# Survey quadcopter drone

**Who needs it**
- Survey firms that map farmland, quarries and roads. They fly from their own vans, most working days, and pay for every repair.

**Flight**
- Carry a 0.35 kg mapping camera that looks straight down: 78 × 114 mm in plan, 80 mm tall with its lens, 1/4-20 socket in its back.
- Hover for 35 minutes on four fifths of a charge. Supply 22.2 V nominal, to suit the firms' chargers.
- Take off at 5 kg or less, with full lift at least 1.8 times the weight.
- Keep the compass at least 80 mm from the battery.

**Field use**
- Pack within 400 × 400 × 500 mm, battery fitted. Set up and change batteries without tools.
- Never start the motors on a battery that isn't locked in.
- Stand on a 10° slope, with the rotors at least 100 mm above level ground.
- Land at 1.2 m/s without the camera touching the ground.
- Antennas take a 10 N sideways push.
- Work in dust, wet grass and a passing shower.
- Replace a broken leg or arm with hand tools and no soldering.

**Business**
- 120 a year.
- Build cost at most €2,500 without the camera.
- The maker is a small sheet-metal and machining shop. It has no extraction for fibre dust, and €4,000 for tooling in all.

---

## What the brief turns into

I plan on 4.05 kg, or 39.7 N. Each rotor then carries 9.9 N in hover. Four rotors of 22 N would give 88 N; the motors' current limit allows 85 N, 2.1 times the weight.

| Load case | Force |
|---|---|
| Full lift on one arm | 22 N × 211 mm = 4.6 N m at its root |
| Landing, sized at 1.5 m/s for margin | 270 N on the front leg |
| Push on the taller antenna | 10 N, 221 mm above the deck |

## The battery sets the size

Hover is estimated at 480 W. 22.2 V means six lithium-ion cells in series.

| 21700 cells, 4 Ah | Usable energy | Hover |
|---|---|---|
| 18 (three in parallel) | 213 Wh | 31 min, allowing for 0.4 kg less mass |
| **24 (four in parallel)** | 284 Wh | 35.5 min |

The pack stands on top of the body, since the camera needs the belly. Four silicone dampers carry the camera's tray.

## Arms that fold upward

Each arm reaches 257 mm from its pivot to the tip of its lamp.

| Layout | Result |
|---|---|
| Rigid arms | about 600 mm square with the blades folded |
| Fold level, along the flanks | pivots are 219 mm apart, so the arms clash |
| Fold down | pivots stand 168 mm above the floor, so the legs are too short |
| **Fold up** | about 315 × 360 × 425 mm, standing on its legs |

The arm is a 20 × 16 mm carbon tube, 187 mm long. It weighs 33 g; the same section in aluminium weighs 57 g. The tubes come cut to length and drilled, so they make no fibre dust in the shop.

## A latch without play

A plain locking pin needs clearance, which a rotor would hammer. Instead, two springs push a 5 mm steel bar between a slot in the fork and a hook on the arm. The hook closes by 4°. With two rubbing faces, the wedge holds itself above a friction of tan 2° = 0.035. A second hook locks the folded arm.

The bar sits 15.5 mm from the pivot, so full lift presses on it with 4.6 N m / 15.5 mm = 300 N. Its 2 mm of spare travel takes up only 0.14 mm. The faces that set the wedge are therefore held to ±0.03 mm from the pivot, which is the price of this latch. Four such faces and the pin's 0.04 mm of play can use 0.16 mm or more, so the slot needs more spare travel before release.

## Rotors under the arms

The motors hang below the arms, so the wake leaves without striking them. The blades are nearer the grass: their lowest point is 129 mm up. The arms rise 3°, which lifts the rotors by 11 mm.

The folding propellers are 16 inch, 406 mm. Neighbouring axes are over 515 mm apart, so the discs clear by more than 100 mm. Bought 4006 motors drive them directly. Hover needs about 0.21 N m against 0.3 N m steady. In proportion, 22 N needs 0.47 N m, an estimate still to be tested; the 18 A limit gives 18 × 0.025 = 0.45 N m, or 21 N. A shoulder on the shaft puts the lift on a bearing's inner ring, so the circlip carries only the rotor's weight.

## Three legs that are springs

Three feet don't rock on rough ground, and there is one leg fewer to buy. The legs are solid 8 mm glass-fibre rods, splayed 38°. The front one takes 46% of the landing: 2.1 J and 18 N of weight, against an estimated 15 N/mm, give 18 mm of travel. Its stress is 270 N × sin 38° × 162 mm / 50 mm³ = 535 MPa, high against the usual 700 MPa or so of pultruded rod, so the supplier's figure must be checked.

A turned post between the body's plates takes each leg's moment, up to 30 N m, as about 950 N in the plane of each plate.

The cost of a tripod is sideways stability. The edge between two feet passes 59 mm from the centre, so with the centre of mass about 190 mm up it tips at 17°.

## Body and antennas

Two plates, 32 mm apart, carry everything. Woven carbon would be lighter, but the shop can't cut it safely; its own laser cuts 1.5 mm aluminium cheaply. A hull mould would use up the tooling money, so the shells are printed.

Two carbon masts lift the compass and satellite antenna clear of the battery. Each has a metal foot, screwed through the deck into two standoffs.

## A battery that can't be left loose

The battery slides back on two acetal rails. A vee-shaped channel over one of them removes side play. A sprung tooth drops into the deck, and a foam buffer presses the battery against it. A magnet in the tooth works a sensor beneath, which blocks arming until the tooth is down. The aircraft's half of the plug floats 1 mm each way, so the contacts don't locate 2 kg of battery.

## Materials and processes at 120 a year

| Pieces | Material | Process and what it asks |
|---|---|---|
| Deck, bottom, motor and cover plates | 6061-T6 | laser; flat, with clinch-nut holes drilled |
| Hinge forks, tube clamps | 6061-T6 | milled; cutter radii in the fork's inside corners |
| Arm sockets | 7075-T6 | milled; harder hooks |
| Hinge pins, latch bars | stainless 420 | turned, hardened, ground |
| Leg sockets, posts, mast feet | 6061-T6 | turned, then drilled; the leg sockets' slant is milled |
| Hull, pod shells, battery case, catch, tray, antenna seats | PA12 | powder printing; 0.2 mm gaps at rest, 0.4 mm for most slides |
| Lid, hatch, side panels | ASA | milled; a laser would raise toxic fumes |
| Battery rails | acetal | milled |
| Cell strips | copper | laser |

Motors, propellers, tubes, rods, cells, controllers, radio and satellite receiver are bought. The FR4 boards must come finished too, since cutting them makes fibre dust.

## Leads through a moving joint

Each arm has a speed controller in its pod, so only a power pair and a signal lead cross the hinge. They run under the pin through 12 mm bushes, which pass an XT30 plug (10.5 mm across its rounded corners). A bow behind the fork pays out the length that folding takes.

## Building and repairing

Posts, forks and boards go on the bottom plate, then the hull, harness and deck. Masts, camera, legs and arms follow; the propellers go on last.

A leg comes off with two screws from below. For an arm, open the pod cover (five screws), unplug the leads, and remove the clip and hinge pin; the arm then slides off its leads.

## Check against the brief

| Target | Verdict |
|---|---|
| Camera 0.35 kg, looking down | Met: 78 × 114 × 80 mm fits under the tray, on a 1/4-20 screw |
| 35 min hover | To be tested; 35.5 min on estimated weight and power, which leaves almost no margin; a shortfall calls for cells above 4 Ah |
| 22.2 V | Met, 6 × 3.7 V |
| 5 kg | 4.05 kg estimated; to be weighed |
| Lift 1.8 × weight | 2.1 worked out at the 18 A limit; thrust to be tested |
| Compass 80 mm from battery | Met, 97 mm |
| Packed size | Met, about 315 × 360 × 425 mm |
| No tools for set-up or battery | Met: finger knobs and a fingertip catch |
| No start unless locked | Sensor fitted; to be tested |
| 10° slope | Met on the estimated centre of mass: 17° with the arms open, about 14° folded |
| Rotors 100 mm up | Met, 129 mm |
| Landing at 1.2 m/s | To be tested; by calculation the legs use 18 of the 36 mm of room at 1.5 m/s, before the dampers' sag, which has to be worked out |
| 10 N on antennas | Mast 10 N × 192 mm / 17 mm³ = 113 MPa; bonds and the antenna under the belly to be tested |
| Dust and showers | To be tested |
| Leg and arm repair | Met: screws, a clip and a pin; the leads unplug |
| 120 a year, tooling | Served by laser-cut, machined and printed pieces without moulds; tooling not costed, and to be totalled against €4,000 |
| Build cost | Not costed, and must be priced against €2,500 before release; aluminium plates, printed shells and plain rod legs serve it |

Known weak spots:
- The frame's own frequencies are estimated at 50 to 100 Hz, which includes hover at about 72 Hz. Smooth flight depends on balanced propellers, and a tap test must confirm it. Any frequency found near 72 Hz must be moved by a stiffer arm tube or hinge.
- The motor bearings have only shields, and the battery box has open vents. This is no aircraft for steady rain. Even for a passing shower the circuit boards need a protective coating, which isn't in the model yet.

design.py (build123d, millimetres) builds the pieces and their assembly, and ends with product, the parts list, where each made piece names the folder of its shop programs. Its other words: bodies: what moves as one, the first standing still; joins: how the copies of a body hold; joints: a tree, each at 0 in the pose drawn; stops: copies that meet at the end of a range; springs: their two ends; cables: drawn only; order: each copy with the way it comes from, and how far; show: about six seconds of the product at work; yearly: how many are made in a year; spec: the ratings, loads, sizes and flows of such a product; drives: what moves each axis; tools: tool points with their payload; balances: it walks, flies, swims or balances; tolerances: datums, sizes and fits that matter, by piece. Part 1 of 3:

FILE: design.py
"""Survey quadcopter: a plate body on a tripod, four arms that fold up, inverted motors, folding blades, slide-in battery."""

from math import copysign, cos, pi, radians, sin, sqrt, tan

from build123d import *


# ---- Body. Its pieces have their origin at the middle of the deck's top; the nose points to -y.
SHEET = 1.5
DEPTH = 35  # top of the deck to underside of the bottom plate
INSIDE = DEPTH - 2 * SHEET
FLOOR_Z = SHEET - DEPTH
AZIMUTHS = (315, 45, 135, 225)  # arms 1 to 4
STUB_END = 143
DECK_PLAN = dict(nose_x=48, nose_y=-143, nose_r=6, flank=55, stub=16.5, tail_x=62, tail_y=162)
HULL_PLAN = dict(nose_x=50, nose_y=-146, nose_r=12, flank=56, stub=17, tail_x=63, tail_y=164)
TAIL_BEVEL = (22, 28)
HULL_WALL, HULL_RIM = 1.8, 5
HULL_END = 124  # along a stub; 19 short, so that the hull fits the powder bed
PLAY, SLIDE = 0.2, 0.4  # printed and laser-cut pieces against their neighbours: at rest, and sliding
M3_CLEAR, M25_CLEAR, CLINCH_HOLE = 3.4, 2.9, 4.2
GROMMET_HOLE = 10  # passes an SMA or JST-GH plug; the slit grommet follows it
TAPPING_D, TAPPING_CLEAR, TAPPING_PILOT = 2.2, 2.6, 1.7
STANDOFF_D = 6
STUB_POST_R = 84
NOSE_POST, TAIL_POST = (35, -123), (46, 127)
KEEL_POST = (0, -68)  # over the front leg
DECK_WINDOWS = [(56, 50, -30), (66, 88, 49)]  # width, length, y: service openings under the battery
LID, LID_Y, LID_SCREW = (71, 167, 0.8), 19.5, (22, 79.5)  # keeps rain out of both
HATCH, HATCH_WAY, HATCH_Y, HATCH_SCREW_X = (72, 40), (50, 32), 114, 31  # under the tail; the PPK receiver comes out on it
VENT_ROWS, VENT = (42, 51, 60, 69), (30, 4)  # under the power board
NOSE_Z = -18
PORT_X, PORT, PORT_BODY = -1, (18, 10), (14, 7)
SWITCH_X, SWITCH_D = 19, 8

# ---- Arm hinge. Fork and socket have their origin on the pivot, x along the arm.
PIVOT_R, PIVOT_Z = 155, -17  # on the tube's axis
DIHEDRAL = 3
FOLD = 90 - DIHEDRAL  # the arm folds up until it stands plumb, with the aircraft on its legs
PIN_D, PIN_PLAY, PIN_HEAD = 4, 0.04, (7, 1.5)
CLIP_GROOVE, CLIP_D, CLIP_T = 3.2, 7, 0.6  # E-clip DIN 6799
WASHER_D, WASHER_BORE, WASHER_T = 9, 4.3, 0.8
FORK_W, FORK_GAP, FORK_BACK = 30, 19.2, -45
FORK_TOP, FORK_BOTTOM = -SHEET - PIVOT_Z, FLOOR_Z - PIVOT_Z
FORK_WEB, FORK_LUG = (-34.5, -24.5), 8  # the web, and the height of the screw lugs behind it
FORK_SCREWS = [(x, y) for x in (-40.5, -19) for y in (-12.3, 12.3)]
FORK_THREAD, FORK_DRILL = 5.4, 6.3
WAY_D, FORK_WAY_Z = 14, -7.5  # cable ways of fork and socket; their bushes pass an XT30 plug
SHOULDER, CHIN = 6, 12.5  # pivot to the fork's front, on which the open arm rests, and to the foot of that face
SCOOP = (-12.5, 5.7)  # the cheeks make room here for the folded arm's collar
MILLED_R = 5.5  # inside corners of both side profiles
CORNER_R = 1  # roots of the fork's cheeks
LEAD_IN = 0.3  # at the mouths of bores
COLLAR_W, COLLAR_TOP_W, COLLAR_Z, COLLAR_KNEE, COLLAR_END, COLLAR_R = 25, 12, (-13, PIVOT_R - STUB_END), 2.5, 17.5, 3
SLEEVE_D, SLEEVE_END, TUBE_SEAT = 23, 31, 8
TONGUE_W, TONGUE_GAP, TONGUE_HEEL, TONGUE_RIM, NOTCH_R = 17.5, 10, (-7, -6), 18, 3.2
HOOK_REACH, WEDGE = 2.2, 4  # each hook reaches so far past the bar's middle, and closes on it at this angle
BAR_D, BAR_PLAY, BAR_AT, BAR_TRAVEL = 5, 0.06, (-15.5, 3.5), 6  # the latch bar between the knobs
TAKE_UP = 2  # the slot runs on by this much, so that the wedge takes up scatter and wear
LOCK_BAND = 0.03  # plus or minus, from the pivot: the open hook, the slot's lower flank, and the faces on which the open arm rests
BAR_LEN, BAR_STUD, BAR_RELIEF = FORK_W + 0.6, 5.5, 1.3
BAR_FLAT, BAR_FLAT_FROM, KEYED_R = 1.8, 9.1, 1.7  # a flat keys one end of the bar in its slot, so that a twist of the knobs can't unseat the springs
KNOB_D, KNOB_LEN, KNOB_BEVEL = 8, 6.5, 0.8
LATCH_SPRING = dict(wire=0.45, outer=4, active_coils=15, free_length=24)
SPRING_Y, SPRING_POCKET_D, SPRING_FLOOR, BAR_SEAT = 4.2, 4.2, -33, 1.2
LATCH_SPRING_LEN = BAR_AT[0] - BAR_SEAT - SPRING_FLOOR

# ---- Arm tube and pod. Pod pieces have their origin where the rotor's axis crosses the tube's.
TUBE_D, TUBE_WALL, TUBE_LEN = 20, 2, 187  # stock carbon tube, 20 x 16
BOND = 0.1  # glue gap on diameter
KEY_HOLE, SOCKET_KEY_X, POD_KEY_X = 2.6, 13, -31  # a short screw clocks each end of the tube, and ends within its wall
ARM_LEN = 211  # pivot to rotor axis
POD_L, POD_W, POD_H, POD_BEVEL, POD_WALL = 73, 34, 23, (7, 5.5), 1.8
POD_SCREW_X, POD_SCREW_Y = 25.5, 12.3
COVER_LINE_X, COVER_LINE = 20, (0.8, 18, 0.3)  # two grooves across the cover
CLAMP_X, CLAMP_W, CLAMP_GAP = (-28.5, -15), 30, 0.5
CLAMP_NOSE = (-34, 5)  # of the upper half, for the key screw
CLAMP_SCREW_X, CLAMP_SEAT_Z, CLAMP_SEAT_R = -18.5, 7, 2.8
NECK_D, NECK_END_D, NECK_BORE, NECK_END = 22, 26, 18.4, 43.5
CAP_D, CAP_T, CAP_SPIGOT, CAP_BORE, CAP_SKIN = 27, 2.5, 3, 15, 1.5
LAMP_BOARD_D, BOARD_T = 18, 1.6
LAMP_PADS = ((-2.5, -4), (2.5, -4))
PHASE_SLOT_X, PHASE_SLOT, LINER = 27, (11, 7), 1.2  # way of the motor's leads, and the nylon wall that lines it
ESC, ESC_PAD, ESC_X = (28, 14, 5.5), (24, 11, 2), 4
XT30, XT30_NOSE, XT30_PITCH, XT30_GRIP = (7, 10.2, 5.2), (5.5, 8.6, 3.6), 5, 0.04  # the arm's lead plugs into the speed controller

# ---- Motor 4006, from its mounting face toward the propeller
MOTOR_D, MOTOR_H, MOTOR_BASE_D, MOTOR_BASE_T = 44.4, 19.5, 38, 4
MOTOR_PCD, MOTOR_SHAFT, MOTOR_OPENING = 25, 4, 9  # four M3 on a 25 mm circle
STATOR_D, STATOR_Z, BEARING_TUBE_D = 40, (7, 13), 12
BEARING_D, BEARING_W, BEARING_Z = 9, 4, (0.8, 9)  # 684ZZ
THRUST_D, THRUST_H = 5.2, 0.5  # the shaft's shoulder, which puts the lift on the inner ring of the nearer bearing
PROP_SCREW_X = 6  # propeller seat: two M3, 12 mm apart, round a 4 mm pilot

# ---- Propeller, 16 x 5.4 inch; sold balanced, with its hub
BLADE_PIVOT, BLADE_TOE = 17, 2  # folded blades close in by this angle
BLADE_SWING = 180 + 2 * BLADE_TOE
ROOT_R, ROOT_T, ROOT_LEN, ROOT_BORE = 7, 4.4, 12, 4.2
SHIM_T, CORD, CORD_GAP = 0.25, 2, 1.6  # PTFE shims, and the O-ring that presses them on the root
HUB_ARM_T, HUB_END, HUB_BLOCK, HUB_SCREW_HOLE = 3.5, (3.6, 22.5, 5), (18, 19.4), 3.2
HUB_H = HUB_ARM_T + 2 * SHIM_T + ROOT_T + CORD_GAP
# span station, leading edge, trailing edge, pitch angle, thickness, edge land, camber
BLADE_SHANK = [(ROOT_LEN, ROOT_R, -ROOT_R, 0, ROOT_T, ROOT_T, 0), (22, 7.3, -12, 7, 4.2, 2.6, 0.3), (32, 7.7, -19, 15, 3.8, 1, 0.8), (42, 8, -25, 19, 3.4, 0.3, 1.2)]
BLADE_WING = [BLADE_SHANK[-1], (90, 7.3, -20.5, 12, 2.6, 0.3, 1.1), (138, 6.3, -15.5, 8, 1.9, 0.25, 0.8), (186, 5, -10.5, 6, 1.3, 0.2, 0.5)]

# ---- Tripod; lengths run down the leg from the bottom plate
# The glass-fibre rods are the springs: at 1.5 m/s the front one gives 18 mm under 270 N, at 530 MPa, and puts 30 N m on its post.
LEG_D, LEG_LEN, LEG_SEAT, LEG_SPLAY, REAR_LEG_AZIMUTH = 8, 178, 5, 38, 60  # the left rear leg mirrors the right one
FOOT_D, FOOT_LEN, FOOT_GRIP = 9.6, 1, 10
LEG_HEAD_D, LEG_HEAD_END, LEG_SLEEVE_D, LEG_CONE_END, LEG_SLEEVE_END, LEG_RELIEF_D = 22, 10, 13, 15, 22, 7
LEG_SCREWS, LEG_FLANGE, LEG_SPOT_D = [(-6, -5), (-6, 5)], 3.5, 6  # from below, at the socket's heel
POST_FLANGE_D, POST_FLANGE_T, POST_ROOT_D, POST_TOP_D = 24, 5.5, 12, 7  # a post takes each leg's moment to both plates
POST_THREAD, POST_DRILL = 6, 7.5
DECK_Z = DEPTH + (LEG_SEAT + LEG_LEN + FOOT_LEN) * cos(radians(LEG_SPLAY)) + FOOT_D / 2

# ---- Masts
MAST_X, MAST_Y, MAST_D, MAST_WALL, MAST_LEN, MAST_Z = 34, 141, 6, 1, 148, 7
MAST_FOOT_D, MAST_FOOT_H, MAST_FLANGE_D, MAST_FLANGE_T, MAST_SCREW_X = 11, 29, 25, 2.5, 9
PUCK_D, PUCK_T, PUCK_Z, PUCK_SEAT_Z, PUCK_SEAT_D = 69, 10, 174, 144, 32
HELIX_D, HELIX_TOP_D, HELIX_H, HELIX_Z, HELIX_OFFSET = 35, 29, 64, 157, 13
HELIX_SEAT_D, HELIX_SEAT_T, SMA_D, SMA_LEN = 40, 3, 6.35, 11  # SMA bulkhead thread, 1/4-36
PUCK_GROMMET, COAX_GROMMET = (28, 118), (-34, 118)
CAMERA_GROMMET = (33, 14)

# ---- Battery
BOX_W, BOX_Y, BOX_Z, BOX_WALL = 90, (-108, 104), (2, 77), 1.6
BOX_MID_Y, BOX_LEN = sum(BOX_Y) / 2, BOX_Y[1] - BOX_Y[0]
BOX_FLOOR, RUNNER_X, RUNNER_Z, RUNNER_RAMP = 3.2, 29.5, 1.1, 5  # top of the base's floor, and the runners under it
LEDGE_X, LEDGE, DRAIN_D, DRAINS = 27, (6, 0.5), 3, [(15, -103), (19, 92)]  # the pack stands clear of a drained floor
PANEL_L, PANEL_H, PANEL_Z, PANEL_NOTCH = 208, 76, 38.5, (29, 22, 15)
CHEVRON = [(66, -12, 3), (66, 12, 3), (34, 25, 1), (32, 21, 1), (49, 10, 3), (49, -10, 3), (32, -21, 1), (34, -25, 1)]
PANEL_SLIT_Y, PANEL_SLIT, PANEL_EYE_D = 13, (32, 2.5), 4
PANEL_SCREW_Y, PANEL_SCREW_Z = 27, 12
BOX_SCREWS = [(side * x, y) for side in (-1, 1) for x, y in ((31, BOX_Y[0] + 5.4), (27, BOX_Y[1] - 5.4))]
BOX_PAD, BOX_PAD_Z = (8.6, 7.2), 6.5
GRIP_W, GRIP_OUT, GRIP_Z = 36, 15, (19, 42, 53)
GRIP_SCREW_X, GRIP_SCREW_Z, GRIP_FLANGE = 12, 42.5, 2
CATCH_W, CATCH_T, CATCH_H, CATCH_WING, CATCH_TRAVEL, CATCH_PLAY = 24, 12, 35, 42, 3, 0.3
CATCH_Y, CATCH_FOOT = BOX_Y[0] - CATCH_T / 2 - CATCH_PLAY, 0.6
CATCH_LEDGE, CATCH_LEDGE_Z = (6, 3), 12  # a fingertip goes under it
TOOTH_W, TOOTH_H, TOOTH_LAND, OVERTRAVEL = 16, 2.2, 0.8, 0.8  # its ramp rises by 14 degrees
TOOTH_LEAD_IN = 0.5  # at its front edge: draws the catch back through its play and into the slot, and ends up below the deck
MAGNET, MAGNET_Y, MAGNET_Z = (3, 2), -3.3, -1.2  # in the tooth
SENSOR, SENSOR_Z = (12, 8, 3), -6  # the Hall switch under it sees 60 mT when latched, 15 with the tooth on the deck
CATCH_PIN_D, CATCH_PIN_Y, CATCH_PIN_Z, CATCH_PIN_LEN = 2, 2.6, 9.5, 35  # low down, where it takes the ramp's thrust
CATCH_SPRING, CATCH_SPRING_Z = dict(wire=0.5, outer=5.5, active_coils=8, free_length=21), (26, 42)
GAUGE, GAUGE_Y, GAUGE_PITCH = (48, 5.6, 1.6), -103.2, 14
GAUGE_Z, GAUGE_SCREW_X = 69.5, 21
CELL_D, CELL_H, CELL_PITCH, ROWS, COLUMNS, PACK_Y = 21.2, 70, 22.4, 3, 8, -6  # 21700 cells
STRIP_T, STRIP_W, STRIP_END = 0.3, 16, 7  # laser-welded copper strips
WRAP_T, PACK_PAD_T = 0.2, 1  # heat-shrink sleeve of the pack, and the foam that the hood presses on it
CELL_Z = BOX_FLOOR + LEDGE[1] + WRAP_T + STRIP_T
HOLDER_W, HOLDER_L, HOLDER_T = ROWS * CELL_PITCH + 1, COLUMNS * CELL_PITCH + 1, 9
SENSE_TAB, POWER_TAB = HOLDER_L / 2 + 3.5, HOLDER_L / 2 + 9.5
BMS, BMS_AT = (42, 10, 32), (20, PACK_Y + HOLDER_L / 2 + 6.4, 46)
RAIL_LEN, RAIL_X, RAIL_W, RAIL_H, RAIL_LIP, RAIL_UNDER = 192, 40.3, 5.2, 7, 1.8, 4.4
RAIL_BEVEL = 1.2  # the battery's right channel is a vee that sits on these, without side play
RAIL_NOSE, RAIL_TIP, RAIL_RAMP = 14, (-1.3, 0.1), (12, 2.4)  # each end is pointed and ramped
RAIL_SCREWS = (-75, -25, 25, 75)
FLARE_LEN, FLARE_SIDE, FLARE_UP, FLARE_DOWN = 16, 2.2, 3, 1.2  # mouths of the battery's channels
XT_W, XT_H, XT_PITCH, XT_PIN, XT_Z = 21, 10, 11, 4.5, 9  # XT90 plug pair
XT_BODY, XT_NOSE, XT_SOCKET_LEN, XT_LEAD_IN, XT_CUP = 10, (18.4, 7.4, 11), 20, 0.5, (5.5, 5)
LEAD_D, LEAD_BEND = 4.5, 13.5  # 10 AWG in silicone
XT_CASE, XT_BACK_T, XT_BEVEL = (25, 14), 1.6, 0.8  # the battery's snout and the socket's carrier
PLUG_Y = BOX_Y[1] + 1  # back of the battery's half
XT_Y = PLUG_Y + XT_BODY + 1  # mouth of the aircraft's half
FLOAT, FLOAT_GAP, FLOAT_FOAM = 1, 2, (2.5, 11)  # the carrier floats this far each way, in a foam sleeve
EAR_W, EAR_T, EAR_Y = 34, 3, XT_Y + 16.5  # its ears take the push and pull of the plug
BUFFER_T, BUFFER_GAP, BUFFER_H = 6, 4.5, 26  # a foam pad presses the battery against its catch with about 17 N
XT_HOLDER, XT_SCREW_X, XT_SCREW_Y = (40, 31, 20), 17.3, (112, 126)
XT_WAY, XT_WAY_Y = (19, 10), 152.5

# ---- Avionics
POWER_BOARD, POWER_R, POWER_Y, POWER_HOLES, POWER_LIFT = (64, 70), 3, 57, 45, 8
ARM_PLUG_X, ARM_PLUG_Y = 18, 8.5  # the arm plugs are XT30
TERMINAL, TERMINAL_AT, TERMINAL_HOLE = (10, 10, 6), (10, 28), 5.3  # M5 terminals of the battery's leads
TERMINAL_PIN, TERMINAL_PIN_LEN, TERMINAL_PIN_HOLE = 1.13, 3, 1.85  # eight square pins, flush with the terminal's sides
RING_TERMINAL_BARE_HOLE = 5.3  # hole in the palm
RING_TERMINAL_BARE_B = 9.5  # palm width
RING_TERMINAL_BARE_T = 1.7  # palm thickness
RING_TERMINAL_BARE_L = 23  # length overall
RING_TERMINAL_BARE_TUBE = 5.5  # tube diameter
RING_TERMINAL_BARE_INNER = 3.8  # tube bore
RING_TERMINAL_BARE_BARREL = 8  # tube length for the crimp
CONTROLLER_PLUG_X, CAMERA_PLUG_X = -8, 9
CONTROLLER, CONTROLLER_Y, CONTROLLER_PAD = (39, 54, 16), -18, 3
RECEIVER, RECEIVER_PORT, JACK_LEN, SOCKET_DEPTH = (44, 26, 12), (16, 6), 5, 3
RADIO, RADIO_AT = (26, 44, 11), (-27, -92)
LINK_D, LINK_LEN, LINK_AT = 9, 100, (-51, 108)  # the radio's antenna hangs below the belly
BUZZER, BUZZER_AT, BUZZER_HOLE = (16, 8), (28, -95), 6

# ---- Camera and its tray
DAMPER_D, DAMPER_H = 10, 12
DAMPERS = [(x, y) for x in (-26, 26) for y in (-17, 66)]
TRAY_W, TRAY_RAIL, TRAY_T, TRAY_FRONT, TRAY_KNEE = 78, 6, 3, -27, 39
TRAY_TOP, TRAY_Z, APRON_Z, APRON_WAIST = -DEPTH - DAMPER_H, -69, -96, 60
CAMERA_SCREW_Y, CAMERA_SCREW_D = 15, 6.35  # 1/4-20 camera socket
CAMERA, CAMERA_Y, CAMERA_Z = (78, 114, 42), 46, -90
CAMERA_HUMP = (56, 76)
LENS_D, LENS_Y, LENS_LEN = 50, 70, 17

ON = (Align.CENTER, Align.CENTER, Align.MIN)
UNDER = (Align.CENTER, Align.CENTER, Align.MAX)


def turned(x, y, angle):
    a = radians(angle)
    return x * cos(a) - y * sin(a), x * sin(a) + y * cos(a)


def both_sides(x, y):
    return [(x, y), (-x, y)]


STUB_POSTS = [turned(STUB_POST_R, 0, a) for a in AZIMUTHS]
HULL_POSTS = both_sides(*NOSE_POST) + both_sides(*TAIL_POST)
DECK_POSTS = STUB_POSTS + HULL_POSTS + [KEEL_POST]
FORK_HOLES = [turned(PIVOT_R + x, y, a) for a in AZIMUTHS for x, y in FORK_SCREWS]
LEG_TOPS = [(KEEL_POST, 270), (STUB_POSTS[1], REAR_LEG_AZIMUTH), (STUB_POSTS[2], 180 - REAR_LEG_AZIMUTH)]
LEG_HOLES = [(x + dx, y + dy) for (x, y), a in LEG_TOPS for dx, dy in (turned(*p, a) for p in LEG_SCREWS)]
MAST_HOLES = [(x + dx, y) for x, y in both_sides(MAST_X, MAST_Y) for dx in (-MAST_SCREW_X, MAST_SCREW_X)]
POSTS = DECK_POSTS + MAST_HOLES  # each mast foot is screwed through the deck into two standoffs
STANDOFFS = [p for p in POSTS if p not in [top for top, _ in LEG_TOPS]]
LID_HOLES = [p for side in (-1, 1) for p in both_sides(LID_SCREW[0], LID_Y + side * LID_SCREW[1])]
HATCH_HOLES = both_sides(HATCH_SCREW_X, HATCH_Y)
TERMINALS = both_sides(*TERMINAL_AT)
TERMINAL_PINS = [(i * (TERMINAL[0] - TERMINAL_PIN) / 2, j * (TERMINAL[1] - TERMINAL_PIN) / 2) for i in (-1, 0, 1) for j in (-1, 0, 1) if i or j]
RAIL_HOLES = [p for y in RAIL_SCREWS for p in both_sides(RAIL_X, y)]
XT_HOLES = [p for y in XT_SCREW_Y for p in both_sides(XT_SCREW_X, y)]
POWER_POSTS = [p for side in (-1, 1) for p in both_sides(POWER_HOLES / 2, POWER_Y + side * POWER_HOLES / 2)]
POD_HOLES = [(x, y) for x in (-POD_SCREW_X, POD_SCREW_X) for y in (-POD_SCREW_Y, POD_SCREW_Y)]
CLAMP_HOLES = [(CLAMP_SCREW_X, y) for y in (-POD_SCREW_Y, POD_SCREW_Y)]
MOTOR_HOLES = [turned(MOTOR_PCD / 2, 0, a) for a in AZIMUTHS]
HUB_HOLES, BLADE_HOLES = both_sides(PROP_SCREW_X, 0), [(0, -BLADE_PIVOT), (0, BLADE_PIVOT)]
CELLS = [((i - (ROWS - 1) / 2) * CELL_PITCH, (j - (COLUMNS - 1) / 2) * CELL_PITCH) for i in range(ROWS) for j in range(COLUMNS)]


# ---------------------------------------------------------------- outlines
def rounded(corners):
    """A polygon through (x, y) or (x, y, corner radius)."""
    with BuildSketch() as outline:
        Polygon(*[c[:2] for c in corners], align=None)
        for x, y, *radius in corners:
            if radius:
                fillet(outline.vertices().sort_by_distance((x, y, 0))[0], radius[0])
    return outline.sketch


def symmetric(half):
    """The corners on +x, then their mirror images."""
    return half + [(-x, *rest) for x, *rest in reversed(half)]


def body_plan(nose_x, nose_y, nose_r, flank, stub, tail_x, tail_y, end=STUB_END, inset=0):
    """Nose, four stubs and tail, seen from above."""
    nose_x, flank, stub, tail_x = nose_x - inset, flank - inset, stub - inset, tail_x - inset
    nose_y, tail_y, skew = nose_y + inset, tail_y - inset, stub * sqrt(2)
    return rounded(symmetric([
        (nose_x, nose_y, nose_r - inset), (nose_x, -nose_x - skew, 6 + inset),
        turned(end, -stub, -45), turned(end, stub, -45), (flank, skew - flank, 4 + inset),
        (flank, flank - skew, 4 + inset), turned(end, -stub, 45), turned(end, stub, 45),
        (tail_x, tail_x + skew, 3 + inset), (tail_x, tail_y - TAIL_BEVEL[1] + inset * 0.65, 12 - inset),
        (tail_x - TAIL_BEVEL[0] + inset * 0.5, tail_y, 12 - inset)]))


def pod_plan(inset=0):
    x, y, (dx, dy) = POD_L / 2 - inset, POD_W / 2 - inset, POD_BEVEL
    dx, dy = dx - inset * 0.65, dy - inset * 0.5
    return rounded(symmetric([(x - dx, -y, 2), (x, dy - y, 2), (x, y - dy, 2), (x - dx, y, 2)]))


def hub_plan():
    (x, y, r), (width, length) = HUB_END, HUB_BLOCK
    return rounded(symmetric([(x, -y, r), (width / 2, -length / 2), (width / 2, length / 2), (x, y, r)]))


def side_vents():
    """Cooling slots of the battery's sides, about their middle."""
    with BuildSketch() as vents:
        add(rounded(CHEVRON))
        mirror(about=Plane.YZ)
        with Locations(*both_sides(PANEL_SLIT_Y, 0)):
            SlotOverall(*PANEL_SLIT, rotation=90)
        Circle(PANEL_EYE_D / 2)
    return vents.sketch


# ---------------------------------------------------------------- body
def make_deck():
    with BuildPart() as deck:
        extrude(body_plan(**DECK_PLAN), -SHEET)
        with BuildSketch():
            for width, length, y in DECK_WINDOWS:
                with Locations((0, y)):
                    RectangleRounded(width, length, 8)
            with Locations((0, CATCH_Y)):  # the battery catch drops in here
                RectangleRounded(TOOTH_W + 3, CATCH_T, 0.5)
            with Locations((0, XT_WAY_Y)):  # the socket holder lines this way of the battery's leads
                RectangleRounded(*(size + 2 * (LINER + PLAY) for size in XT_WAY), 3 + LINER + PLAY)
        extrude(amount=-SHEET, mode=Mode.SUBTRACT)
        for places, d in ((POSTS, M3_CLEAR), (FORK_HOLES, M25_CLEAR), (LID_HOLES, CLINCH_HOLE),
                          (RAIL_HOLES + XT_HOLES, TAPPING_CLEAR), ([PUCK_GROMMET, COAX_GROMMET], GROMMET_HOLE)):
            with Locations(*places):
                Hole(d / 2)
    return deck.part


def make_deck_lid():
    with BuildPart() as lid:
        with BuildSketch():
            RectangleRounded(*LID[:2], 8)
        extrude(amount=LID[2])
        with GridLocations(2 * LID_SCREW[0], 2 * LID_SCREW[1], 2, 2):
            Hole(M3_CLEAR / 2)
    return lid.part


def make_bottom_plate():
    """Lies inside the hull's skirt."""
    with BuildPart() as plate:
        extrude(body_plan(**HULL_PLAN, inset=HULL_WALL + PLAY), SHEET)
        with BuildSketch():
            with Locations(*[(0, y) for y in VENT_ROWS]):
                SlotOverall(*VENT)
            with Locations((0, HATCH_Y)):
                RectangleRounded(*HATCH_WAY, 3)
        extrude(amount=SHEET, mode=Mode.SUBTRACT)
        for places, d in ((POSTS + LEG_HOLES + POWER_POSTS, M3_CLEAR), (FORK_HOLES, M25_CLEAR), (DAMPERS + HATCH_HOLES, CLINCH_HOLE),
                          ([CAMERA_GROMMET], GROMMET_HOLE), ([BUZZER_AT], BUZZER_HOLE), ([LINK_AT], SMA_D + PLAY),
                          ([(0, CAMERA_SCREW_Y)], 12)):  # the last lets a key reach the camera screw
            with Locations(*places):
                Hole(d / 2)
    return plate.part


def make_belly_hatch():
    with BuildPart() as hatch:
        with BuildSketch():
            RectangleRounded(*HATCH, 5)
        extrude(amount=SHEET)
        with Locations(*both_sides(HATCH_SCREW_X, 0)):
            Hole(M3_CLEAR / 2)
    return hatch.part


def make_hull():
    """Side wall and nose in one, with a bulkhead behind each fork and a sleeve round four standoffs."""
    floor, fork_back = Plane.XY.offset(FLOOR_Z), PIVOT_R + FORK_BACK - PLAY
    with BuildPart() as hull:
        extrude(Plane.XY.offset(-DEPTH) * body_plan(**HULL_PLAN), DEPTH - SHEET)
        fillet(hull.edges().group_by(Axis.Z)[-1], 2)
        fillet(hull.edges().group_by(Axis.Z)[0], 1)
        extrude(Plane.XY.offset(-DEPTH) * body_plan(**HULL_PLAN, inset=HULL_WALL), DEPTH - SHEET - 2, mode=Mode.SUBTRACT)
        extrude(body_plan(**HULL_PLAN, inset=HULL_RIM), -DEPTH, mode=Mode.SUBTRACT)
        with BuildSketch(floor):
            with PolarLocations(fork_back - HULL_WALL / 2, 4, 45):
                Rectangle(HULL_WALL, FORK_W + 1)
            for (x, y), wall in ((NOSE_POST, HULL_PLAN["nose_x"]), (TAIL_POST, HULL_PLAN["tail_x"])):
                with Locations(*both_sides(x, y)):
                    Circle(STANDOFF_D / 2 + PLAY + 1.4)
                with Locations(*both_sides((x + wall - 1.5) / 2, y)):
                    Rectangle(wall - 1.5 - x, 1.4)
            with Locations(*HULL_POSTS):
                Circle(STANDOFF_D / 2 + PLAY, mode=Mode.SUBTRACT)
        extrude(amount=INSIDE)
        with BuildSketch():
            with PolarLocations(fork_back + 20, 4, 45):
                Rectangle(40, FORK_W + 2 * PLAY)
            with PolarLocations(HULL_END + 10, 4, 45):
                Rectangle(20, 40)
        extrude(amount=-DEPTH, mode=Mode.SUBTRACT)
        for a in AZIMUTHS:  # cable windows
            with BuildSketch(Plane.YZ.rotated((0, 0, a)).offset(fork_back)):
                with Locations((0, -DEPTH / 2 - 2)):
                    RectangleRounded(22, 18, 5)
            extrude(amount=-HULL_WALL, mode=Mode.SUBTRACT)
        with Locations((0, HULL_PLAN["nose_y"] + HULL_WALL, SENSOR_Z)):  # shelf of the catch's sensor, on a rib
            reach = CATCH_Y + MAGNET_Y + SENSOR[1] / 2 + 1 - HULL_PLAN["nose_y"] - HULL_WALL
            Box(SENSOR[0] + 2, reach, 1.4, align=(Align.CENTER, Align.MIN, Align.MAX))
            Box(1.4, reach, 5, align=(Align.CENTER, Align.MIN, Align.MAX))
        with BuildSketch(Plane.XZ.offset(-HULL_PLAN["nose_y"])):
            with Locations((PORT_X, NOSE_Z)):
                SlotOverall(PORT_BODY[0] + PLAY, PORT_BODY[1] + PLAY)
            with Locations((SWITCH_X, NOSE_Z)):
                Circle(SWITCH_D / 2 + PLAY)
        extrude(amount=-HULL_WALL, mode=Mode.SUBTRACT)
    return hull.part


# ---------------------------------------------------------------- arm hinge
def fork_profile():
    """The front leans by the dihedral and carries the open arm; the nose is round, and the folded arm stands in the scoop."""
    front = lambda z: SHOULDER / cos(radians(DIHEDRAL)) - z * tan(radians(DIHEDRAL))
    (scoop_x, scoop_z), low, high = SCOOP, FORK_BOTTOM + FORK_LUG, FORK_TOP - FORK_LUG
    return rounded([(FORK_BACK, FORK_BOTTOM), (STUB_END - PIVOT_R, FORK_BOTTOM), (front(-CHIN), -CHIN, 0.5), (front(scoop_z), scoop_z, SHOULDER),
                    (scoop_x, scoop_z, MILLED_R), (scoop_x, FORK_TOP), (FORK_BACK, FORK_TOP), (FORK_BACK, high),
                    (FORK_WEB[0] - CORNER_R, high, MILLED_R), (FORK_WEB[0] - CORNER_R, low, MILLED_R), (FORK_BACK, low)])


def latch_slot():
    """The wedged bar bears on its lower flank."""
    with BuildSketch() as slot:
        with Locations((BAR_AT[0] + (TAKE_UP - BAR_TRAVEL) / 2, BAR_AT[1] + BAR_PLAY)):
            SlotCenterToCenter(BAR_TRAVEL + TAKE_UP, BAR_D + BAR_PLAY)
    return slot.sketch


def keyed_slot():
    """In the other cheek: the same lower flank, and a low roof over the bar's flat."""
    low, high = (BAR_PLAY - BAR_D) / 2, BAR_FLAT + PLAY
    with BuildSketch() as slot:
        with Locations((BAR_AT[0] + (TAKE_UP - BAR_TRAVEL) / 2, BAR_AT[1] + (low + high) / 2)):
            RectangleRounded(BAR_TRAVEL + TAKE_UP + BAR_D + 2 * PLAY, high - low, KEYED_R)
    return slot.sketch


def make_fork():
    with BuildPart() as fork:
        extrude(Plane.XZ * fork_profile(), FORK_W / 2, both=True)
        with BuildSketch():
            with Locations((FORK_WEB[0] - 20, 0), (FORK_WEB[1] + 20, 0)):
                RectangleRounded(40, FORK_GAP, CORNER_R)
        extrude(amount=INSIDE, both=True, mode=Mode.SUBTRACT)
        with Locations(Plane.XZ.offset(FORK_W / 2), Plane.ZX.offset(FORK_W / 2)):
            CounterSinkHole(PIN_D / 2, PIN_D / 2 + LEAD_IN, FORK_W / 2, 90)
        extrude(Plane.XZ * latch_slot(), -FORK_W, mode=Mode.SUBTRACT)
        extrude(Plane.XZ * keyed_slot(), FORK_W, mode=Mode.SUBTRACT)
        with Locations(Plane.YZ.offset(FORK_WEB[1])):
            with Locations((0, FORK_WAY_Z)):
                Hole(WAY_D / 2)
            with Locations(*both_sides(SPRING_Y, BAR_AT[1])):
                Cylinder(SPRING_POCKET_D / 2, FORK_WEB[1] - SPRING_FLOOR, align=UNDER, mode=Mode.SUBTRACT)
        for z, way in ((FORK_TOP, UNDER), (FORK_BOTTOM, ON)):
            with Locations(*[(x, y, z) for x, y in FORK_SCREWS]):
                Cylinder(1.25, FORK_DRILL, align=way, mode=Mode.SUBTRACT)  # M2.5
    return fork.part


def hook_point(ahead, side, rise):
    """On the flank that lies over (side 1) or under (-1) the latch bar when the arm has risen by that angle, so far ahead of the bar's middle."""
    wedge = radians(WEDGE)
    return turned(BAR_AT[0] + ahead, BAR_AT[1] + side * ((BAR_D - BAR_PLAY) / 2 / cos(wedge) - ahead * tan(wedge)), -rise)


def tongue_profile():
    """A sector with a hook at each end: the bar locks the arm open under one and folded behind the other, and rides the rim between."""
    foot, top = COLLAR_Z
    open_tip, open_root = (hook_point(x, 1, DIHEDRAL) for x in (-HOOK_REACH, TAKE_UP + MILLED_R + 0.5))
    folded_tip, folded_root = (hook_point(x, -1, DIHEDRAL + FOLD) for x in (-HOOK_REACH, -BAR_AT[0] - top))
    with BuildSketch() as tongue:
        with BuildLine():
            Polyline(open_tip, open_root, TONGUE_HEEL, (SHOULDER, foot), (SHOULDER, top), folded_root, folded_tip)
            RadiusArc(open_tip, folded_tip, TONGUE_RIM)
        make_face()
        for corner, radius in ((open_tip, 0.4), (open_root, MILLED_R), (TONGUE_HEEL, MILLED_R), (folded_root, NOTCH_R), (folded_tip, 0.4)):
            fillet(tongue.vertices().sort_by_distance((*corner, 0))[0], radius)
    return tongue.sketch


def collar_outline():
    """Its top meets the end of the deck when the arm is folded."""
    foot, top = COLLAR_Z
    return rounded(symmetric([(COLLAR_W / 2, foot, COLLAR_R), (COLLAR_W / 2, COLLAR_KNEE, COLLAR_R), (COLLAR_TOP_W / 2, top, COLLAR_R)]))


def make_socket():
    with BuildPart() as socket:
        extrude(Plane.XZ * tongue_profile(), TONGUE_W / 2, both=True)
        Box(2 * FORK_W, TONGUE_GAP, 2 * FORK_W, mode=Mode.SUBTRACT)
        with Locations(Plane.XZ):
            Hole(PIN_D / 2)
        extrude(Plane.YZ.offset(SHOULDER) * collar_outline(), COLLAR_END - SHOULDER, dir=(1, 0, 0))
        with Locations(Plane.YZ.offset(SLEEVE_END)):
            Cylinder(SLEEVE_D / 2, SLEEVE_END - COLLAR_END, align=UNDER)
            Cylinder((TUBE_D + BOND) / 2, SLEEVE_END - TUBE_SEAT, align=UNDER, mode=Mode.SUBTRACT)
            Cylinder(WAY_D / 2, SLEEVE_END - SHOULDER + LEAD_IN, align=UNDER, mode=Mode.SUBTRACT)
        chamfer(socket.edges().filter_by(GeomType.CIRCLE).group_by(Axis.X)[-1], LEAD_IN)
        with Locations((SOCKET_KEY_X, 0, 0)):  # M2.5, from below
            Cylinder(1.25, SLEEVE_D, align=UNDER, mode=Mode.SUBTRACT)
    return socket.part


def hinge_pin_profile():
    """Radius and height; the head's underside is at 0."""
    r, groove, head = (PIN_D - PIN_PLAY) / 2, FORK_W + 0.1, PIN_HEAD[0] / 2
    return [(0, -PIN_HEAD[1]), (head - 0.3, -PIN_HEAD[1]), (head, 0.3 - PIN_HEAD[1]), (head, 0), (r, 0), (r, groove),
            (CLIP_GROOVE / 2, groove), (CLIP_GROOVE / 2, groove + 0.7), (r, groove + 0.7), (r, groove + 1.7), (r - 0.3, groove + 2), (0, groove + 2)]


def turned_piece(profile):
    with BuildPart() as piece:
        revolve(Plane.XZ * rounded(profile), Axis.Z)
    return piece.part


def make_hinge_pin():
    return turned_piece(hinge_pin_profile())


def latch_bar_profile():
    """From the middle to one end: shoulder, thread relief and M3 stud."""
    r, z = (BAR_D - BAR_PLAY) / 2, BAR_LEN / 2
    return [(r, z - 0.2), (r - 0.2, z), (1.15, z), (1.15, z + BAR_RELIEF), (1.5, z + BAR_RELIEF), (1.5, z + BAR_STUD - 0.4), (1.1, z + BAR_STUD), (0, z + BAR_STUD)]


def make_latch_bar():
    end = latch_bar_profile()
    with BuildPart() as bar:
        revolve(Plane.XZ * rounded([(r, -z) for r, z in reversed(end)] + end), Axis.Z)
        with Locations(Plane.ZY.offset(BAR_SEAT)):
            with Locations(*both_sides(SPRING_Y, 0)):  # spring seats
                Cylinder(SPRING_POCKET_D / 2, BAR_D, align=ON, mode=Mode.SUBTRACT)
        with Locations((0, -BAR_FLAT, -BAR_FLAT_FROM)):
            Box(BAR_D, BAR_D, BAR_LEN / 2, align=(Align.CENTER, Align.MAX, Align.MAX), mode=Mode.SUBTRACT)
    return bar.part


def make_latch_knob():
    with BuildPart() as knob:
        Cylinder(KNOB_D / 2, KNOB_LEN, align=ON)
        chamfer(knob.edges().group_by(Axis.Z)[-1], KNOB_BEVEL)
        Hole(1.5)  # M3
    return knob.part


def tube(d, wall, length):
    with BuildPart() as piece:
        with BuildSketch():
            Circle(d / 2)
            Circle(d / 2 - wall, mode=Mode.SUBTRACT)
        extrude(amount=length)
    return piece.part


def make_latch_spring():
    return tube(LATCH_SPRING["outer"], LATCH_SPRING["wire"], LATCH_SPRING_LEN)


# ---------------------------------------------------------------- arm and pod
def clamp_plan(nose):
    (back, front), half = CLAMP_X, CLAMP_W / 2
    return rounded([(back, -half), (front, -half), (front, half), (back, half), *([CLAMP_NOSE, (CLAMP_NOSE[0], -CLAMP_NOSE[1])] if nose else [])])


def clamp_half(screw_hole, nose=False):
    """The half above the tube; the other is turned over."""
    with BuildPart() as half:
        extrude(Plane.XY.offset(CLAMP_GAP / 2) * clamp_plan(nose), (POD_H - CLAMP_GAP) / 2)
        Cylinder(TUBE_D / 2, POD_L, rotation=(0, 90, 0), mode=Mode.SUBTRACT)
        with Locations(*POD_HOLES[:2]):
            Cylinder(1.25, POD_H, align=ON, mode=Mode.SUBTRACT)  # M2.5
        with Locations(*CLAMP_HOLES):
            Cylinder(screw_hole / 2, POD_H, align=ON, mode=Mode.SUBTRACT)
    return half.part


def make_upper_clamp():
    """Its two screws sit in open seats under the cover."""
    with BuildPart() as clamp:
        add(clamp_half(M25_CLEAR, nose=True))
        with Locations((POD_KEY_X, 0)):
            Cylinder(1.25, POD_H, align=ON, mode=Mode.SUBTRACT)  # M2.5
        with BuildSketch(Plane.XY.offset(CLAMP_SEAT_Z)):
            with Locations(*[(x + CLAMP_SEAT_R, y + copysign(CLAMP_SEAT_R, y)) for x, y in CLAMP_HOLES]):
                RectangleRounded(4 * CLAMP_SEAT_R, 4 * CLAMP_SEAT_R, CLAMP_SEAT_R)
        extrude(amount=POD_H, mode=Mode.SUBTRACT)
    return clamp.part


def make_lower_clamp():
    return clamp_half(2.5)  # M2.5


def make_pod_shell():
    with BuildPart() as shell:
        extrude(pod_plan(), POD_H / 2, both=True)
        extrude(pod_plan(POD_WALL), POD_H / 2, both=True, mode=Mode.SUBTRACT)
        with Locations((POD_L / 2 - 1, 0, -POD_H / 2)):
            Box(POD_L / 2 - 1 - PHASE_SLOT_X, PHASE_SLOT[0] + 2 * LINER, LINER, align=(Align.MAX, Align.CENTER, Align.MIN))
        for wall, mode in ((LINER, Mode.ADD), (0, Mode.SUBTRACT)):
            with BuildSketch(Plane.XY.offset(-POD_H / 2 + LINER)):
                with Locations((PHASE_SLOT_X, 0)):
                    SlotOverall(*(size + 2 * wall for size in PHASE_SLOT), rotation=90)
            extrude(amount=-LINER - SHEET, mode=mode)
        with Locations(Plane.YZ.offset(NECK_END)):
            Cone(NECK_D / 2, NECK_END_D / 2, NECK_END - POD_L / 2 + 1.2, align=UNDER)
            Cylinder(NECK_BORE / 2, NECK_END - POD_L / 2, align=UNDER, mode=Mode.SUBTRACT)  # the lamp board lies on its floor
            Cylinder(CAP_BORE / 2, NECK_END, align=UNDER, mode=Mode.SUBTRACT)
        with Locations(Plane.YZ.offset(CLAMP_X[0])):
            Cylinder(TUBE_D / 2 + PLAY, POD_L, align=UNDER, mode=Mode.SUBTRACT)
    return shell.part


def make_pod_cover():
    with BuildPart() as cover:
        extrude(pod_plan(), SHEET)
        with Locations(*POD_HOLES, (POD_KEY_X, 0)):
            Hole(M25_CLEAR / 2)
        with Locations((-COVER_LINE_X, 0, SHEET), (COVER_LINE_X, 0, SHEET)):
            Box(*COVER_LINE, align=UNDER, mode=Mode.SUBTRACT)
    return cover.part


def make_motor_plate():
    with BuildPart() as plate:
        extrude(pod_plan(), SHEET)
        for places, d in ((POD_HOLES, M25_CLEAR), (MOTOR_HOLES, M3_CLEAR), ([(0, 0)], MOTOR_OPENING)):
            with Locations(*places):
                Hole(d / 2)
        with BuildSketch():
            with Locations((PHASE_SLOT_X, 0)):
                SlotOverall(*(size + 2 * (LINER + PLAY) for size in PHASE_SLOT), rotation=90)
        extrude(amount=SHEET, mode=Mode.SUBTRACT)
    return plate.part


def lamp_cap_profile():
    spigot, rim = NECK_BORE / 2 - 0.1, CAP_D / 2
    return [(CAP_BORE / 2, -CAP_SPIGOT), (spigot - 0.3, -CAP_SPIGOT), (spigot, 0.3 - CAP_SPIGOT), (spigot, 0), (rim, 0), (rim, CAP_T - 0.6),
            (rim - 0.6, CAP_T), (0, CAP_T), (0, CAP_T - CAP_SKIN), (CAP_BORE / 2, CAP_T - CAP_SKIN)]


def make_lamp_cap():
    return turned_piece(lamp_cap_profile())


def make_lamp_board():
    with BuildPart() as board:
        Cylinder(LAMP_BOARD_D / 2, BOARD_T, align=ON)
    return board.part


# ---------------------------------------------------------------- parts of the bought propeller
def make_hub():
    """Lies on the bell at z = 0. The folded blades rest against its block."""
    with BuildPart() as hub:
        extrude(hub_plan(), HUB_ARM_T)
        Box(*HUB_BLOCK, HUB_H, align=ON)
        for places, d in ((HUB_HOLES, HUB_SCREW_HOLE), (BLADE_HOLES, 3)):  # the second pair is M3
            with Locations(*places):
                Cylinder(d / 2, HUB_H, align=ON, mode=Mode.SUBTRACT)
        with Locations(Rot(180, 0, 0)):
            CounterSinkHole(MOTOR_SHAFT / 2, MOTOR_SHAFT / 2 + LEAD_IN, HUB_H, 90)
    return hub.part


def make_hub_strap():
    """Ties the heads of both blade screws together, against the blades' pull."""
    with BuildPart() as strap:
        extrude(hub_plan(), SHEET)
        with Locations(*HUB_HOLES):
            Hole(HUB_SCREW_HOLE / 2)
        with Locations(*BLADE_HOLES):
            Hole(PIN_D / 2)
    return strap.part


def blade_line(row, side, hand):
    """Points from leading to trailing edge on the upper face (side 1) or the lower face (-1)."""
    x, lead, trail, pitch, thick, land, camber = row
    points = []
    for k in range(9):
        u = (1 - cos(pi * k / 8)) / 2
        y = lead + (trail - lead) * u
        swell = 2.6 * sqrt(u) * (1 - u)
        z = (y + 4) * tan(radians(pitch)) + 4 * camber * u * (1 - u) + side * (land + (thick - land) * swell) / 2
        points.append((x, hand * y, z))
    return points


def blade_section(row, hand):
    """A cambered aerofoil with a round nose and a thin trailing edge."""
    upper, lower, (thick, land) = blade_line(row, 1, hand), blade_line(row, -1, hand), row[4:6]
    nose = (Vector(upper[0]) + Vector(lower[0])) / 2 + Vector(0, hand * 0.15 * land * (1 - land / thick), 0)
    with BuildLine() as section:
        Spline(*upper)
        Line(upper[-1], lower[-1])
        Spline(*reversed(lower))
        Spline(lower[0], nose, upper[0])
    return Face(section.wire())


def blade(hand):
    """Along x from its pivot, lifting toward +z. Hand 1 turns counter-clockwise seen from above, -1 is its mirror image."""
    with BuildPart() as piece:
        extrude(rounded([(-ROOT_R, -ROOT_R, ROOT_R - 0.5), (ROOT_LEN, -ROOT_R), (ROOT_LEN, ROOT_R), (-ROOT_R, ROOT_R, ROOT_R - 0.5)]), ROOT_T / 2, both=True)
        for rows in (BLADE_SHANK, BLADE_WING):
            loft([blade_section(row, hand) for row in rows])
        Cylinder(ROOT_BORE / 2, 2 * ROOT_T, mode=Mode.SUBTRACT)
    return piece.part


def make_blade_ccw():
    return blade(1)


def make_blade_cw():
    return blade(-1)


# ---------------------------------------------------------------- legs and masts
def leg_socket_profile():
    """Radius and length down the leg, before the top is cut to the splay."""
    head, sleeve, bore, top = LEG_HEAD_D / 2, LEG_SLEEVE_D / 2, (LEG_D + BOND) / 2, -9
    return [(LEG_RELIEF_D / 2, top), (head, top), (head, LEG_HEAD_END), (sleeve, LEG_CONE_END), (sleeve, LEG_SLEEVE_END - 0.5),
            (sleeve - 0.5, LEG_SLEEVE_END), (bore + LEAD_IN, LEG_SLEEVE_END), (bore, LEG_SLEEVE_END - LEAD_IN), (bore, LEG_SEAT), (LEG_RELIEF_D / 2, LEG_SEAT)]


LEG_LEAN = Rot(0, 180 - LEG_SPLAY, 0)  # from the bottom plate's underside to the leg, which leans toward +x
LEG_FACE = Plane(LEG_LEAN.inverse())


def make_leg_socket():
    with BuildPart() as socket:
        revolve(Plane.XZ * rounded(leg_socket_profile()), Axis.Z)
        split(bisect_by=LEG_FACE, keep=Keep.BOTTOM)
        with Locations(LEG_FACE):
            with Locations(*LEG_SCREWS):
                Cylinder(M3_CLEAR / 2, LEG_FLANGE, align=UNDER, mode=Mode.SUBTRACT)
            with Locations(*[(x, y, -LEG_FLANGE) for x, y in LEG_SCREWS]):
                Cylinder(LEG_SPOT_D / 2, LEG_SLEEVE_END, align=UNDER, mode=Mode.SUBTRACT)
    return socket.part


def leg_post_profile():
    flange, root, top = POST_FLANGE_D / 2, POST_ROOT_D / 2, POST_TOP_D / 2
    return [(0, 0), (flange, 0), (flange, POST_FLANGE_T - LEAD_IN), (flange - LEAD_IN, POST_FLANGE_T), (root, POST_FLANGE_T),
            (top, INSIDE - LEAD_IN), (top - LEAD_IN, INSIDE), (0, INSIDE)]


def make_leg_post():
    """Stands between the plates over a leg; the socket's screws go through the bottom plate into its flange."""
    with BuildPart() as post:
        revolve(Plane.XZ * rounded(leg_post_profile()), Axis.Z)
        for z, way in ((0, ON), (INSIDE, UNDER)):
            with Locations((0, 0, z)):
                Cylinder(1.5, POST_DRILL, align=way, mode=Mode.SUBTRACT)  # M3
        with Locations(*LEG_SCREWS):
            Cylinder(1.5, POST_FLANGE_T, align=ON, mode=Mode.SUBTRACT)  # M3
    return post.part


def mast_foot_profile():
    stem, flange, bore = MAST_FOOT_D / 2, MAST_FLANGE_D / 2, (MAST_D + BOND) / 2
    return [(2, 0), (flange, 0), (flange, MAST_FLANGE_T - 0.4), (flange - 0.4, MAST_FLANGE_T), (stem, MAST_FLANGE_T), (stem, MAST_FOOT_H - 1),
            (stem - 1, MAST_FOOT_H), (bore + LEAD_IN, MAST_FOOT_H), (bore, MAST_FOOT_H - LEAD_IN), (bore, MAST_Z), (2, MAST_Z)]


def make_mast_foot():
    with BuildPart() as foot:
        revolve(Plane.XZ * rounded(mast_foot_profile()), Axis.Z)
        with Locations(*both_sides(MAST_SCREW_X, 0)):
            Cylinder(M3_CLEAR / 2, MAST_FLANGE_T, align=ON, mode=Mode.SUBTRACT)
    return foot.part


def make_puck_seat():
    """A hollow cone; its origin is the mast's top."""
    foot, top, bore = PUCK_SEAT_Z - MAST_Z - MAST_LEN, PUCK_Z - MAST_Z - MAST_LEN, MAST_D / 2 + 0.1
    return turned_piece([(bore + 0.4, foot), (5.5, foot), (10, top - 5, 4), (PUCK_SEAT_D / 2, top - 2), (PUCK_SEAT_D / 2, top),
                         (8, top), (5, 2), (2, 2), (2, 0), (bore, 0), (bore, foot + 0.4)])


def make_antenna_seat():
    top = HELIX_Z - MAST_Z - MAST_LEN
    with BuildPart() as seat:
        with Locations((0, 0, top)):
            Cylinder(HELIX_SEAT_D / 2, HELIX_SEAT_T, align=UNDER)
            Cylinder(5, 11, align=UNDER)
        Cylinder(MAST_D / 2 + 0.1, 11, align=UNDER, mode=Mode.SUBTRACT)
        with Locations((0, -HELIX_OFFSET, top)):
            Hole(SMA_D / 2 + PLAY)
    return seat.part


# ---------------------------------------------------------------- battery; hood, base and holder keep the deck's origin
RAIL_IN = RAIL_X - RAIL_W / 2
CHANNEL_IN = RAIL_IN - RAIL_LIP - SLIDE

def make_battery_hood():
    (front, rear), (low, high) = BOX_Y, BOX_Z
    with BuildPart() as hood:
        with Locations((0, BOX_MID_Y, low)):
            Box(BOX_W, BOX_LEN, high - low, align=ON)
            fillet(hood.edges().filter_by(Axis.Z), 1.5)
            chamfer(hood.edges().group_by(Axis.Z)[-1], 0.6)
            Box(BOX_W - 2 * BOX_WALL, BOX_LEN - 2 * BOX_WALL, high - low - BOX_WALL, align=ON, mode=Mode.SUBTRACT)
        with Locations(*[Pos(x, front, GRIP_SCREW_Z) * Rot(-90, 0, 0) for x in (-GRIP_SCREW_X, GRIP_SCREW_X)]):  # bosses of the grip
            Cylinder(2.8, 5.5, align=ON)
            Cylinder(TAPPING_PILOT / 2, 5.5, align=ON, mode=Mode.SUBTRACT)
        with BuildSketch(Plane.XY.offset(BOX_PAD_Z)):  # screw bosses
            for x, y in BOX_SCREWS:
                with Locations((x, y + (1 if y > 0 else -1))):
                    RectangleRounded(5.6, 7.6, 1.5)
        extrude(amount=11)
        with Locations(*[(x, y, BOX_PAD_Z) for x, y in BOX_SCREWS]):
            Cylinder(TAPPING_PILOT / 2, 11, align=ON, mode=Mode.SUBTRACT)
        side = Plane.YZ.shift_origin((0, BOX_MID_Y, PANEL_Z))
        extrude(side * side_vents(), BOX_W, both=True, mode=Mode.SUBTRACT)
        with Locations(*[(0, BOX_MID_Y + y, PANEL_SCREW_Z) for y in (-PANEL_SCREW_Y, PANEL_SCREW_Y)]):
            Cylinder(TAPPING_CLEAR / 2, BOX_W, rotation=(0, 90, 0), mode=Mode.SUBTRACT)
        with Locations(*[(x, GAUGE_Y, GAUGE_Z) for x in (-GAUGE_SCREW_X, GAUGE_SCREW_X)]):  # bosses of the gauge
            Box(6, 6.6, high - BOX_WALL - GAUGE_Z, align=ON)
            Cylinder(TAPPING_PILOT / 2, high - BOX_WALL - GAUGE_Z + 0.2, align=ON, mode=Mode.SUBTRACT)
        with Locations(*[(k * GAUGE_PITCH, GAUGE_Y, high) for k in (-1, 0, 1)]):
            Hole(1.2, BOX_WALL)
        with BuildSketch(Plane.XZ.offset(-rear)):  # ways for the plug's snout and the rails
            Rectangle(XT_CASE[0] + 2 * PLAY, XT_Z + XT_CASE[1] / 2 + PLAY, align=(Align.CENTER, Align.MIN))
            inner, outer = CHANNEL_IN - FLARE_SIDE - 1.5, BOX_W / 2 - BOX_WALL
            with Locations(*both_sides((inner + outer) / 2, 0)):
                Rectangle(outer - inner, RAIL_H + FLARE_UP + PLAY, align=(Align.CENTER, Align.MIN))
        extrude(amount=BOX_WALL, mode=Mode.SUBTRACT)
    return hood.part


def make_battery_grip():
    front, (low, knee, top) = BOX_Y[0], GRIP_Z
    with BuildPart() as grip:
        extrude(Plane.YZ * rounded([(front, low), (front, top), (front - GRIP_OUT, knee, 3), (front - GRIP_OUT, low)]), GRIP_W / 2, both=True)
        with Locations((0, front, low)):  # lugs of the catch's pin
            Box(GRIP_W, GRIP_OUT / 2, low - CATCH_PIN_Z + 3, align=(Align.CENTER, Align.MAX, Align.MAX))
        with Locations((0, CATCH_Y, 0)):  # guide and spring seat of the catch
            Box(CATCH_W + 2 * SLIDE, CATCH_T + 2 * CATCH_PLAY, CATCH_H + CATCH_TRAVEL + SLIDE, align=ON, mode=Mode.SUBTRACT)
            Cylinder(CATCH_SPRING["outer"] / 2 + SLIDE, CATCH_SPRING_Z[1], align=ON, mode=Mode.SUBTRACT)
        with Locations((0, CATCH_Y + CATCH_PIN_Y, CATCH_PIN_Z)):
            Cylinder((CATCH_PIN_D + BOND) / 2, GRIP_W, rotation=(0, 90, 0), mode=Mode.SUBTRACT)
        with Locations(*[Pos(x, front - GRIP_OUT, GRIP_SCREW_Z) * Rot(90, 0, 0) for x in (-GRIP_SCREW_X, GRIP_SCREW_X)]):
            CounterBoreHole(TAPPING_CLEAR / 2, 2.4, GRIP_OUT - GRIP_FLANGE)
    return grip.part


def channel_section(side, y, flare=0):
    """The room over a rail. The right roof is a vee on the rail's bevels, the left lies on its flat top; flare 1 gives the mouth."""
    outer, flat = BOX_W / 2, (RAIL_IN - RAIL_LIP + RAIL_BEVEL, RAIL_X + RAIL_W / 2 - RAIL_BEVEL)
    lip, edge, tongue = CHANNEL_IN - flare * FLARE_SIDE, RAIL_IN - SLIDE - flare * FLARE_SIDE, RAIL_UNDER - SLIDE - flare * FLARE_DOWN
    roof = [(outer, -1), (flat[1] + 1, -1), (flat[1] - SLIDE, SLIDE), (flat[0] + SLIDE, SLIDE), (lip, CHANNEL_IN - flat[0])]
    roof = [(x, RAIL_H + (FLARE_UP if flare else z * (side > 0))) for x, z in roof]
    corners = [(edge, 0), (outer, 0), *roof, (lip, tongue), (edge, tongue)]
    return Face(Wire.make_polygon([(side * x, y, z) for x, z in corners]))


def xt_case(length):
    """Holds half of the plug pair. Its pocket begins at z = 0, on a back wall that the solder cups pass."""
    with BuildPart() as shell:
        with Locations((0, 0, -XT_BACK_T)):
            Box(*XT_CASE, length + XT_BACK_T, align=ON)
        chamfer(shell.edges().group_by(Axis.Z)[-1], XT_BEVEL)
        Box(XT_W + 2 * PLAY, XT_H + 2 * PLAY, length, align=ON, mode=Mode.SUBTRACT)
        with BuildSketch():
            SlotCenterToCenter(XT_PITCH, XT_CUP[0] + 1)
        extrude(amount=-XT_BACK_T, mode=Mode.SUBTRACT)
    return shell.part


def make_battery_base():
    """Floor with a flared channel over each rail, a snout for the plug and a fin for the protection board."""
    half, length, low = BOX_W / 2 - BOX_WALL - PLAY, BOX_LEN - 2 * (BOX_WALL + PLAY), BOX_Z[0]
    rear, roof, pack_end = BOX_MID_Y + length / 2, RAIL_H + 2, HOLDER_L / 2 + PLAY
    with BuildPart() as base:
        with Locations((0, BOX_MID_Y, low)):
            Box(2 * half, length, roof - low, align=ON)
        with Locations((0, BOX_MID_Y, BOX_FLOOR)):
            Box(HOLDER_W + 2 * (WRAP_T + PLAY), length, roof, align=ON, mode=Mode.SUBTRACT)
        mouth = CHANNEL_IN - FLARE_SIDE - 1.2
        with Locations(*[(x, rear - FLARE_LEN / 2, low) for x, _ in both_sides((mouth + half) / 2, 0)]):
            Box(half - mouth, FLARE_LEN, RAIL_H + FLARE_UP + 1.2 - low, align=ON)
        for side in (-1, 1):
            stations = ((-RAIL_LEN / 2 - OVERTRAVEL, 0), (rear - FLARE_LEN, 0), (rear, 1))
            loft([channel_section(side, y, flare) for y, flare in stations], ruled=True, mode=Mode.SUBTRACT)
        with Locations(*[(x, BOX_SCREWS[1][1], low) for x, _ in both_sides((XT_CASE[0] / 2 + mouth) / 2, 0)]):  # ribs take the plug's push to the rear screws
            Box(mouth - XT_CASE[0] / 2, BOX_PAD[1], BOX_PAD_Z - low, align=ON)
        with Locations(*[(x, y, low) for x, y in BOX_SCREWS]):
            Box(*BOX_PAD, BOX_PAD_Z - low, align=ON)
            Cylinder(2.4, 2.2, align=ON, mode=Mode.SUBTRACT)
            Cylinder(TAPPING_CLEAR / 2, roof, align=ON, mode=Mode.SUBTRACT)
        with Locations(*[(x, BOX_MID_Y + y, roof) for x in (3.6 - half, half - 3.6) for y in (-PANEL_SCREW_Y, PANEL_SCREW_Y)]):
            Box(7.2, 7, 7, align=ON)
        with Locations(*[(x, BOX_MID_Y + y, PANEL_SCREW_Z) for x in (3.6 - half, half - 3.6) for y in (-PANEL_SCREW_Y, PANEL_SCREW_Y)]):
            Cylinder(TAPPING_PILOT / 2, 7.2, rotation=(0, 90, 0), mode=Mode.SUBTRACT)
        runner = rounded(symmetric([(HOLDER_L / 2 - RUNNER_RAMP, RUNNER_Z), (HOLDER_L / 2, low)]))
        for x in (-RUNNER_X, RUNNER_X):  # ramped runners, which meet the deck's lid in a hard landing
            extrude(Pos(x, PACK_Y) * Plane.YZ.location * runner, 1.5, both=True)
        with Locations(*[(x, PACK_Y, BOX_FLOOR) for x in (-LEDGE_X, LEDGE_X)]):  # the pack is bonded to these ledges
            Box(LEDGE[0], HOLDER_L, LEDGE[1], align=ON)
        with Locations(*[(side * x, y, BOX_FLOOR) for x, y in DRAINS for side in (-1, 1)]):
            Hole(DRAIN_D / 2, BOX_FLOOR)
        with Locations((0, PACK_Y - pack_end - 0.8, low)):
            Box(12, 1.6, roof - low, align=ON)
        with Locations((BMS_AT[0] + 1, PACK_Y + pack_end + 0.6, low)):
            Box(BMS[0] - 20, 1.2, BMS_AT[2] + BMS[2] / 2 - low, align=ON)
        with Locations(Pos(0, PLUG_Y, XT_Z) * Rot(-90, 0, 0)):
            add(xt_case(XT_BODY))
        with Locations((0, PLUG_Y - XT_BACK_T, low)):  # the snout's root: a sill, and a cheek on each side of the leads
            Box(XT_CASE[0], LEAD_BEND, BOX_FLOOR + 1 - low, align=(Align.CENTER, Align.MAX, Align.MIN))
            with Locations(*both_sides(XT_CASE[0] / 2 - 1.25, 0)):
                Box(2.5, LEAD_BEND, XT_CASE[1], align=(Align.CENTER, Align.MAX, Align.MIN))
    return base.part


def make_side_panel():
    x, y, (dx, dy, r) = PANEL_L / 2, PANEL_H / 2, PANEL_NOTCH
    outline = rounded(symmetric([(x - dx, -y, 1), (x - dx + 3, dy - y, r), (x, dy - y, 1), (x, y - dy, 1), (x - dx + 3, y - dy, r), (x - dx, y, 1)]))
    with BuildPart() as panel:
        extrude(outline, SHEET)
        extrude(side_vents(), SHEET, mode=Mode.SUBTRACT)
        with Locations(*both_sides(PANEL_SCREW_Y, PANEL_SCREW_Z - PANEL_Z)):
            Hole(TAPPING_CLEAR / 2)
    return panel.part
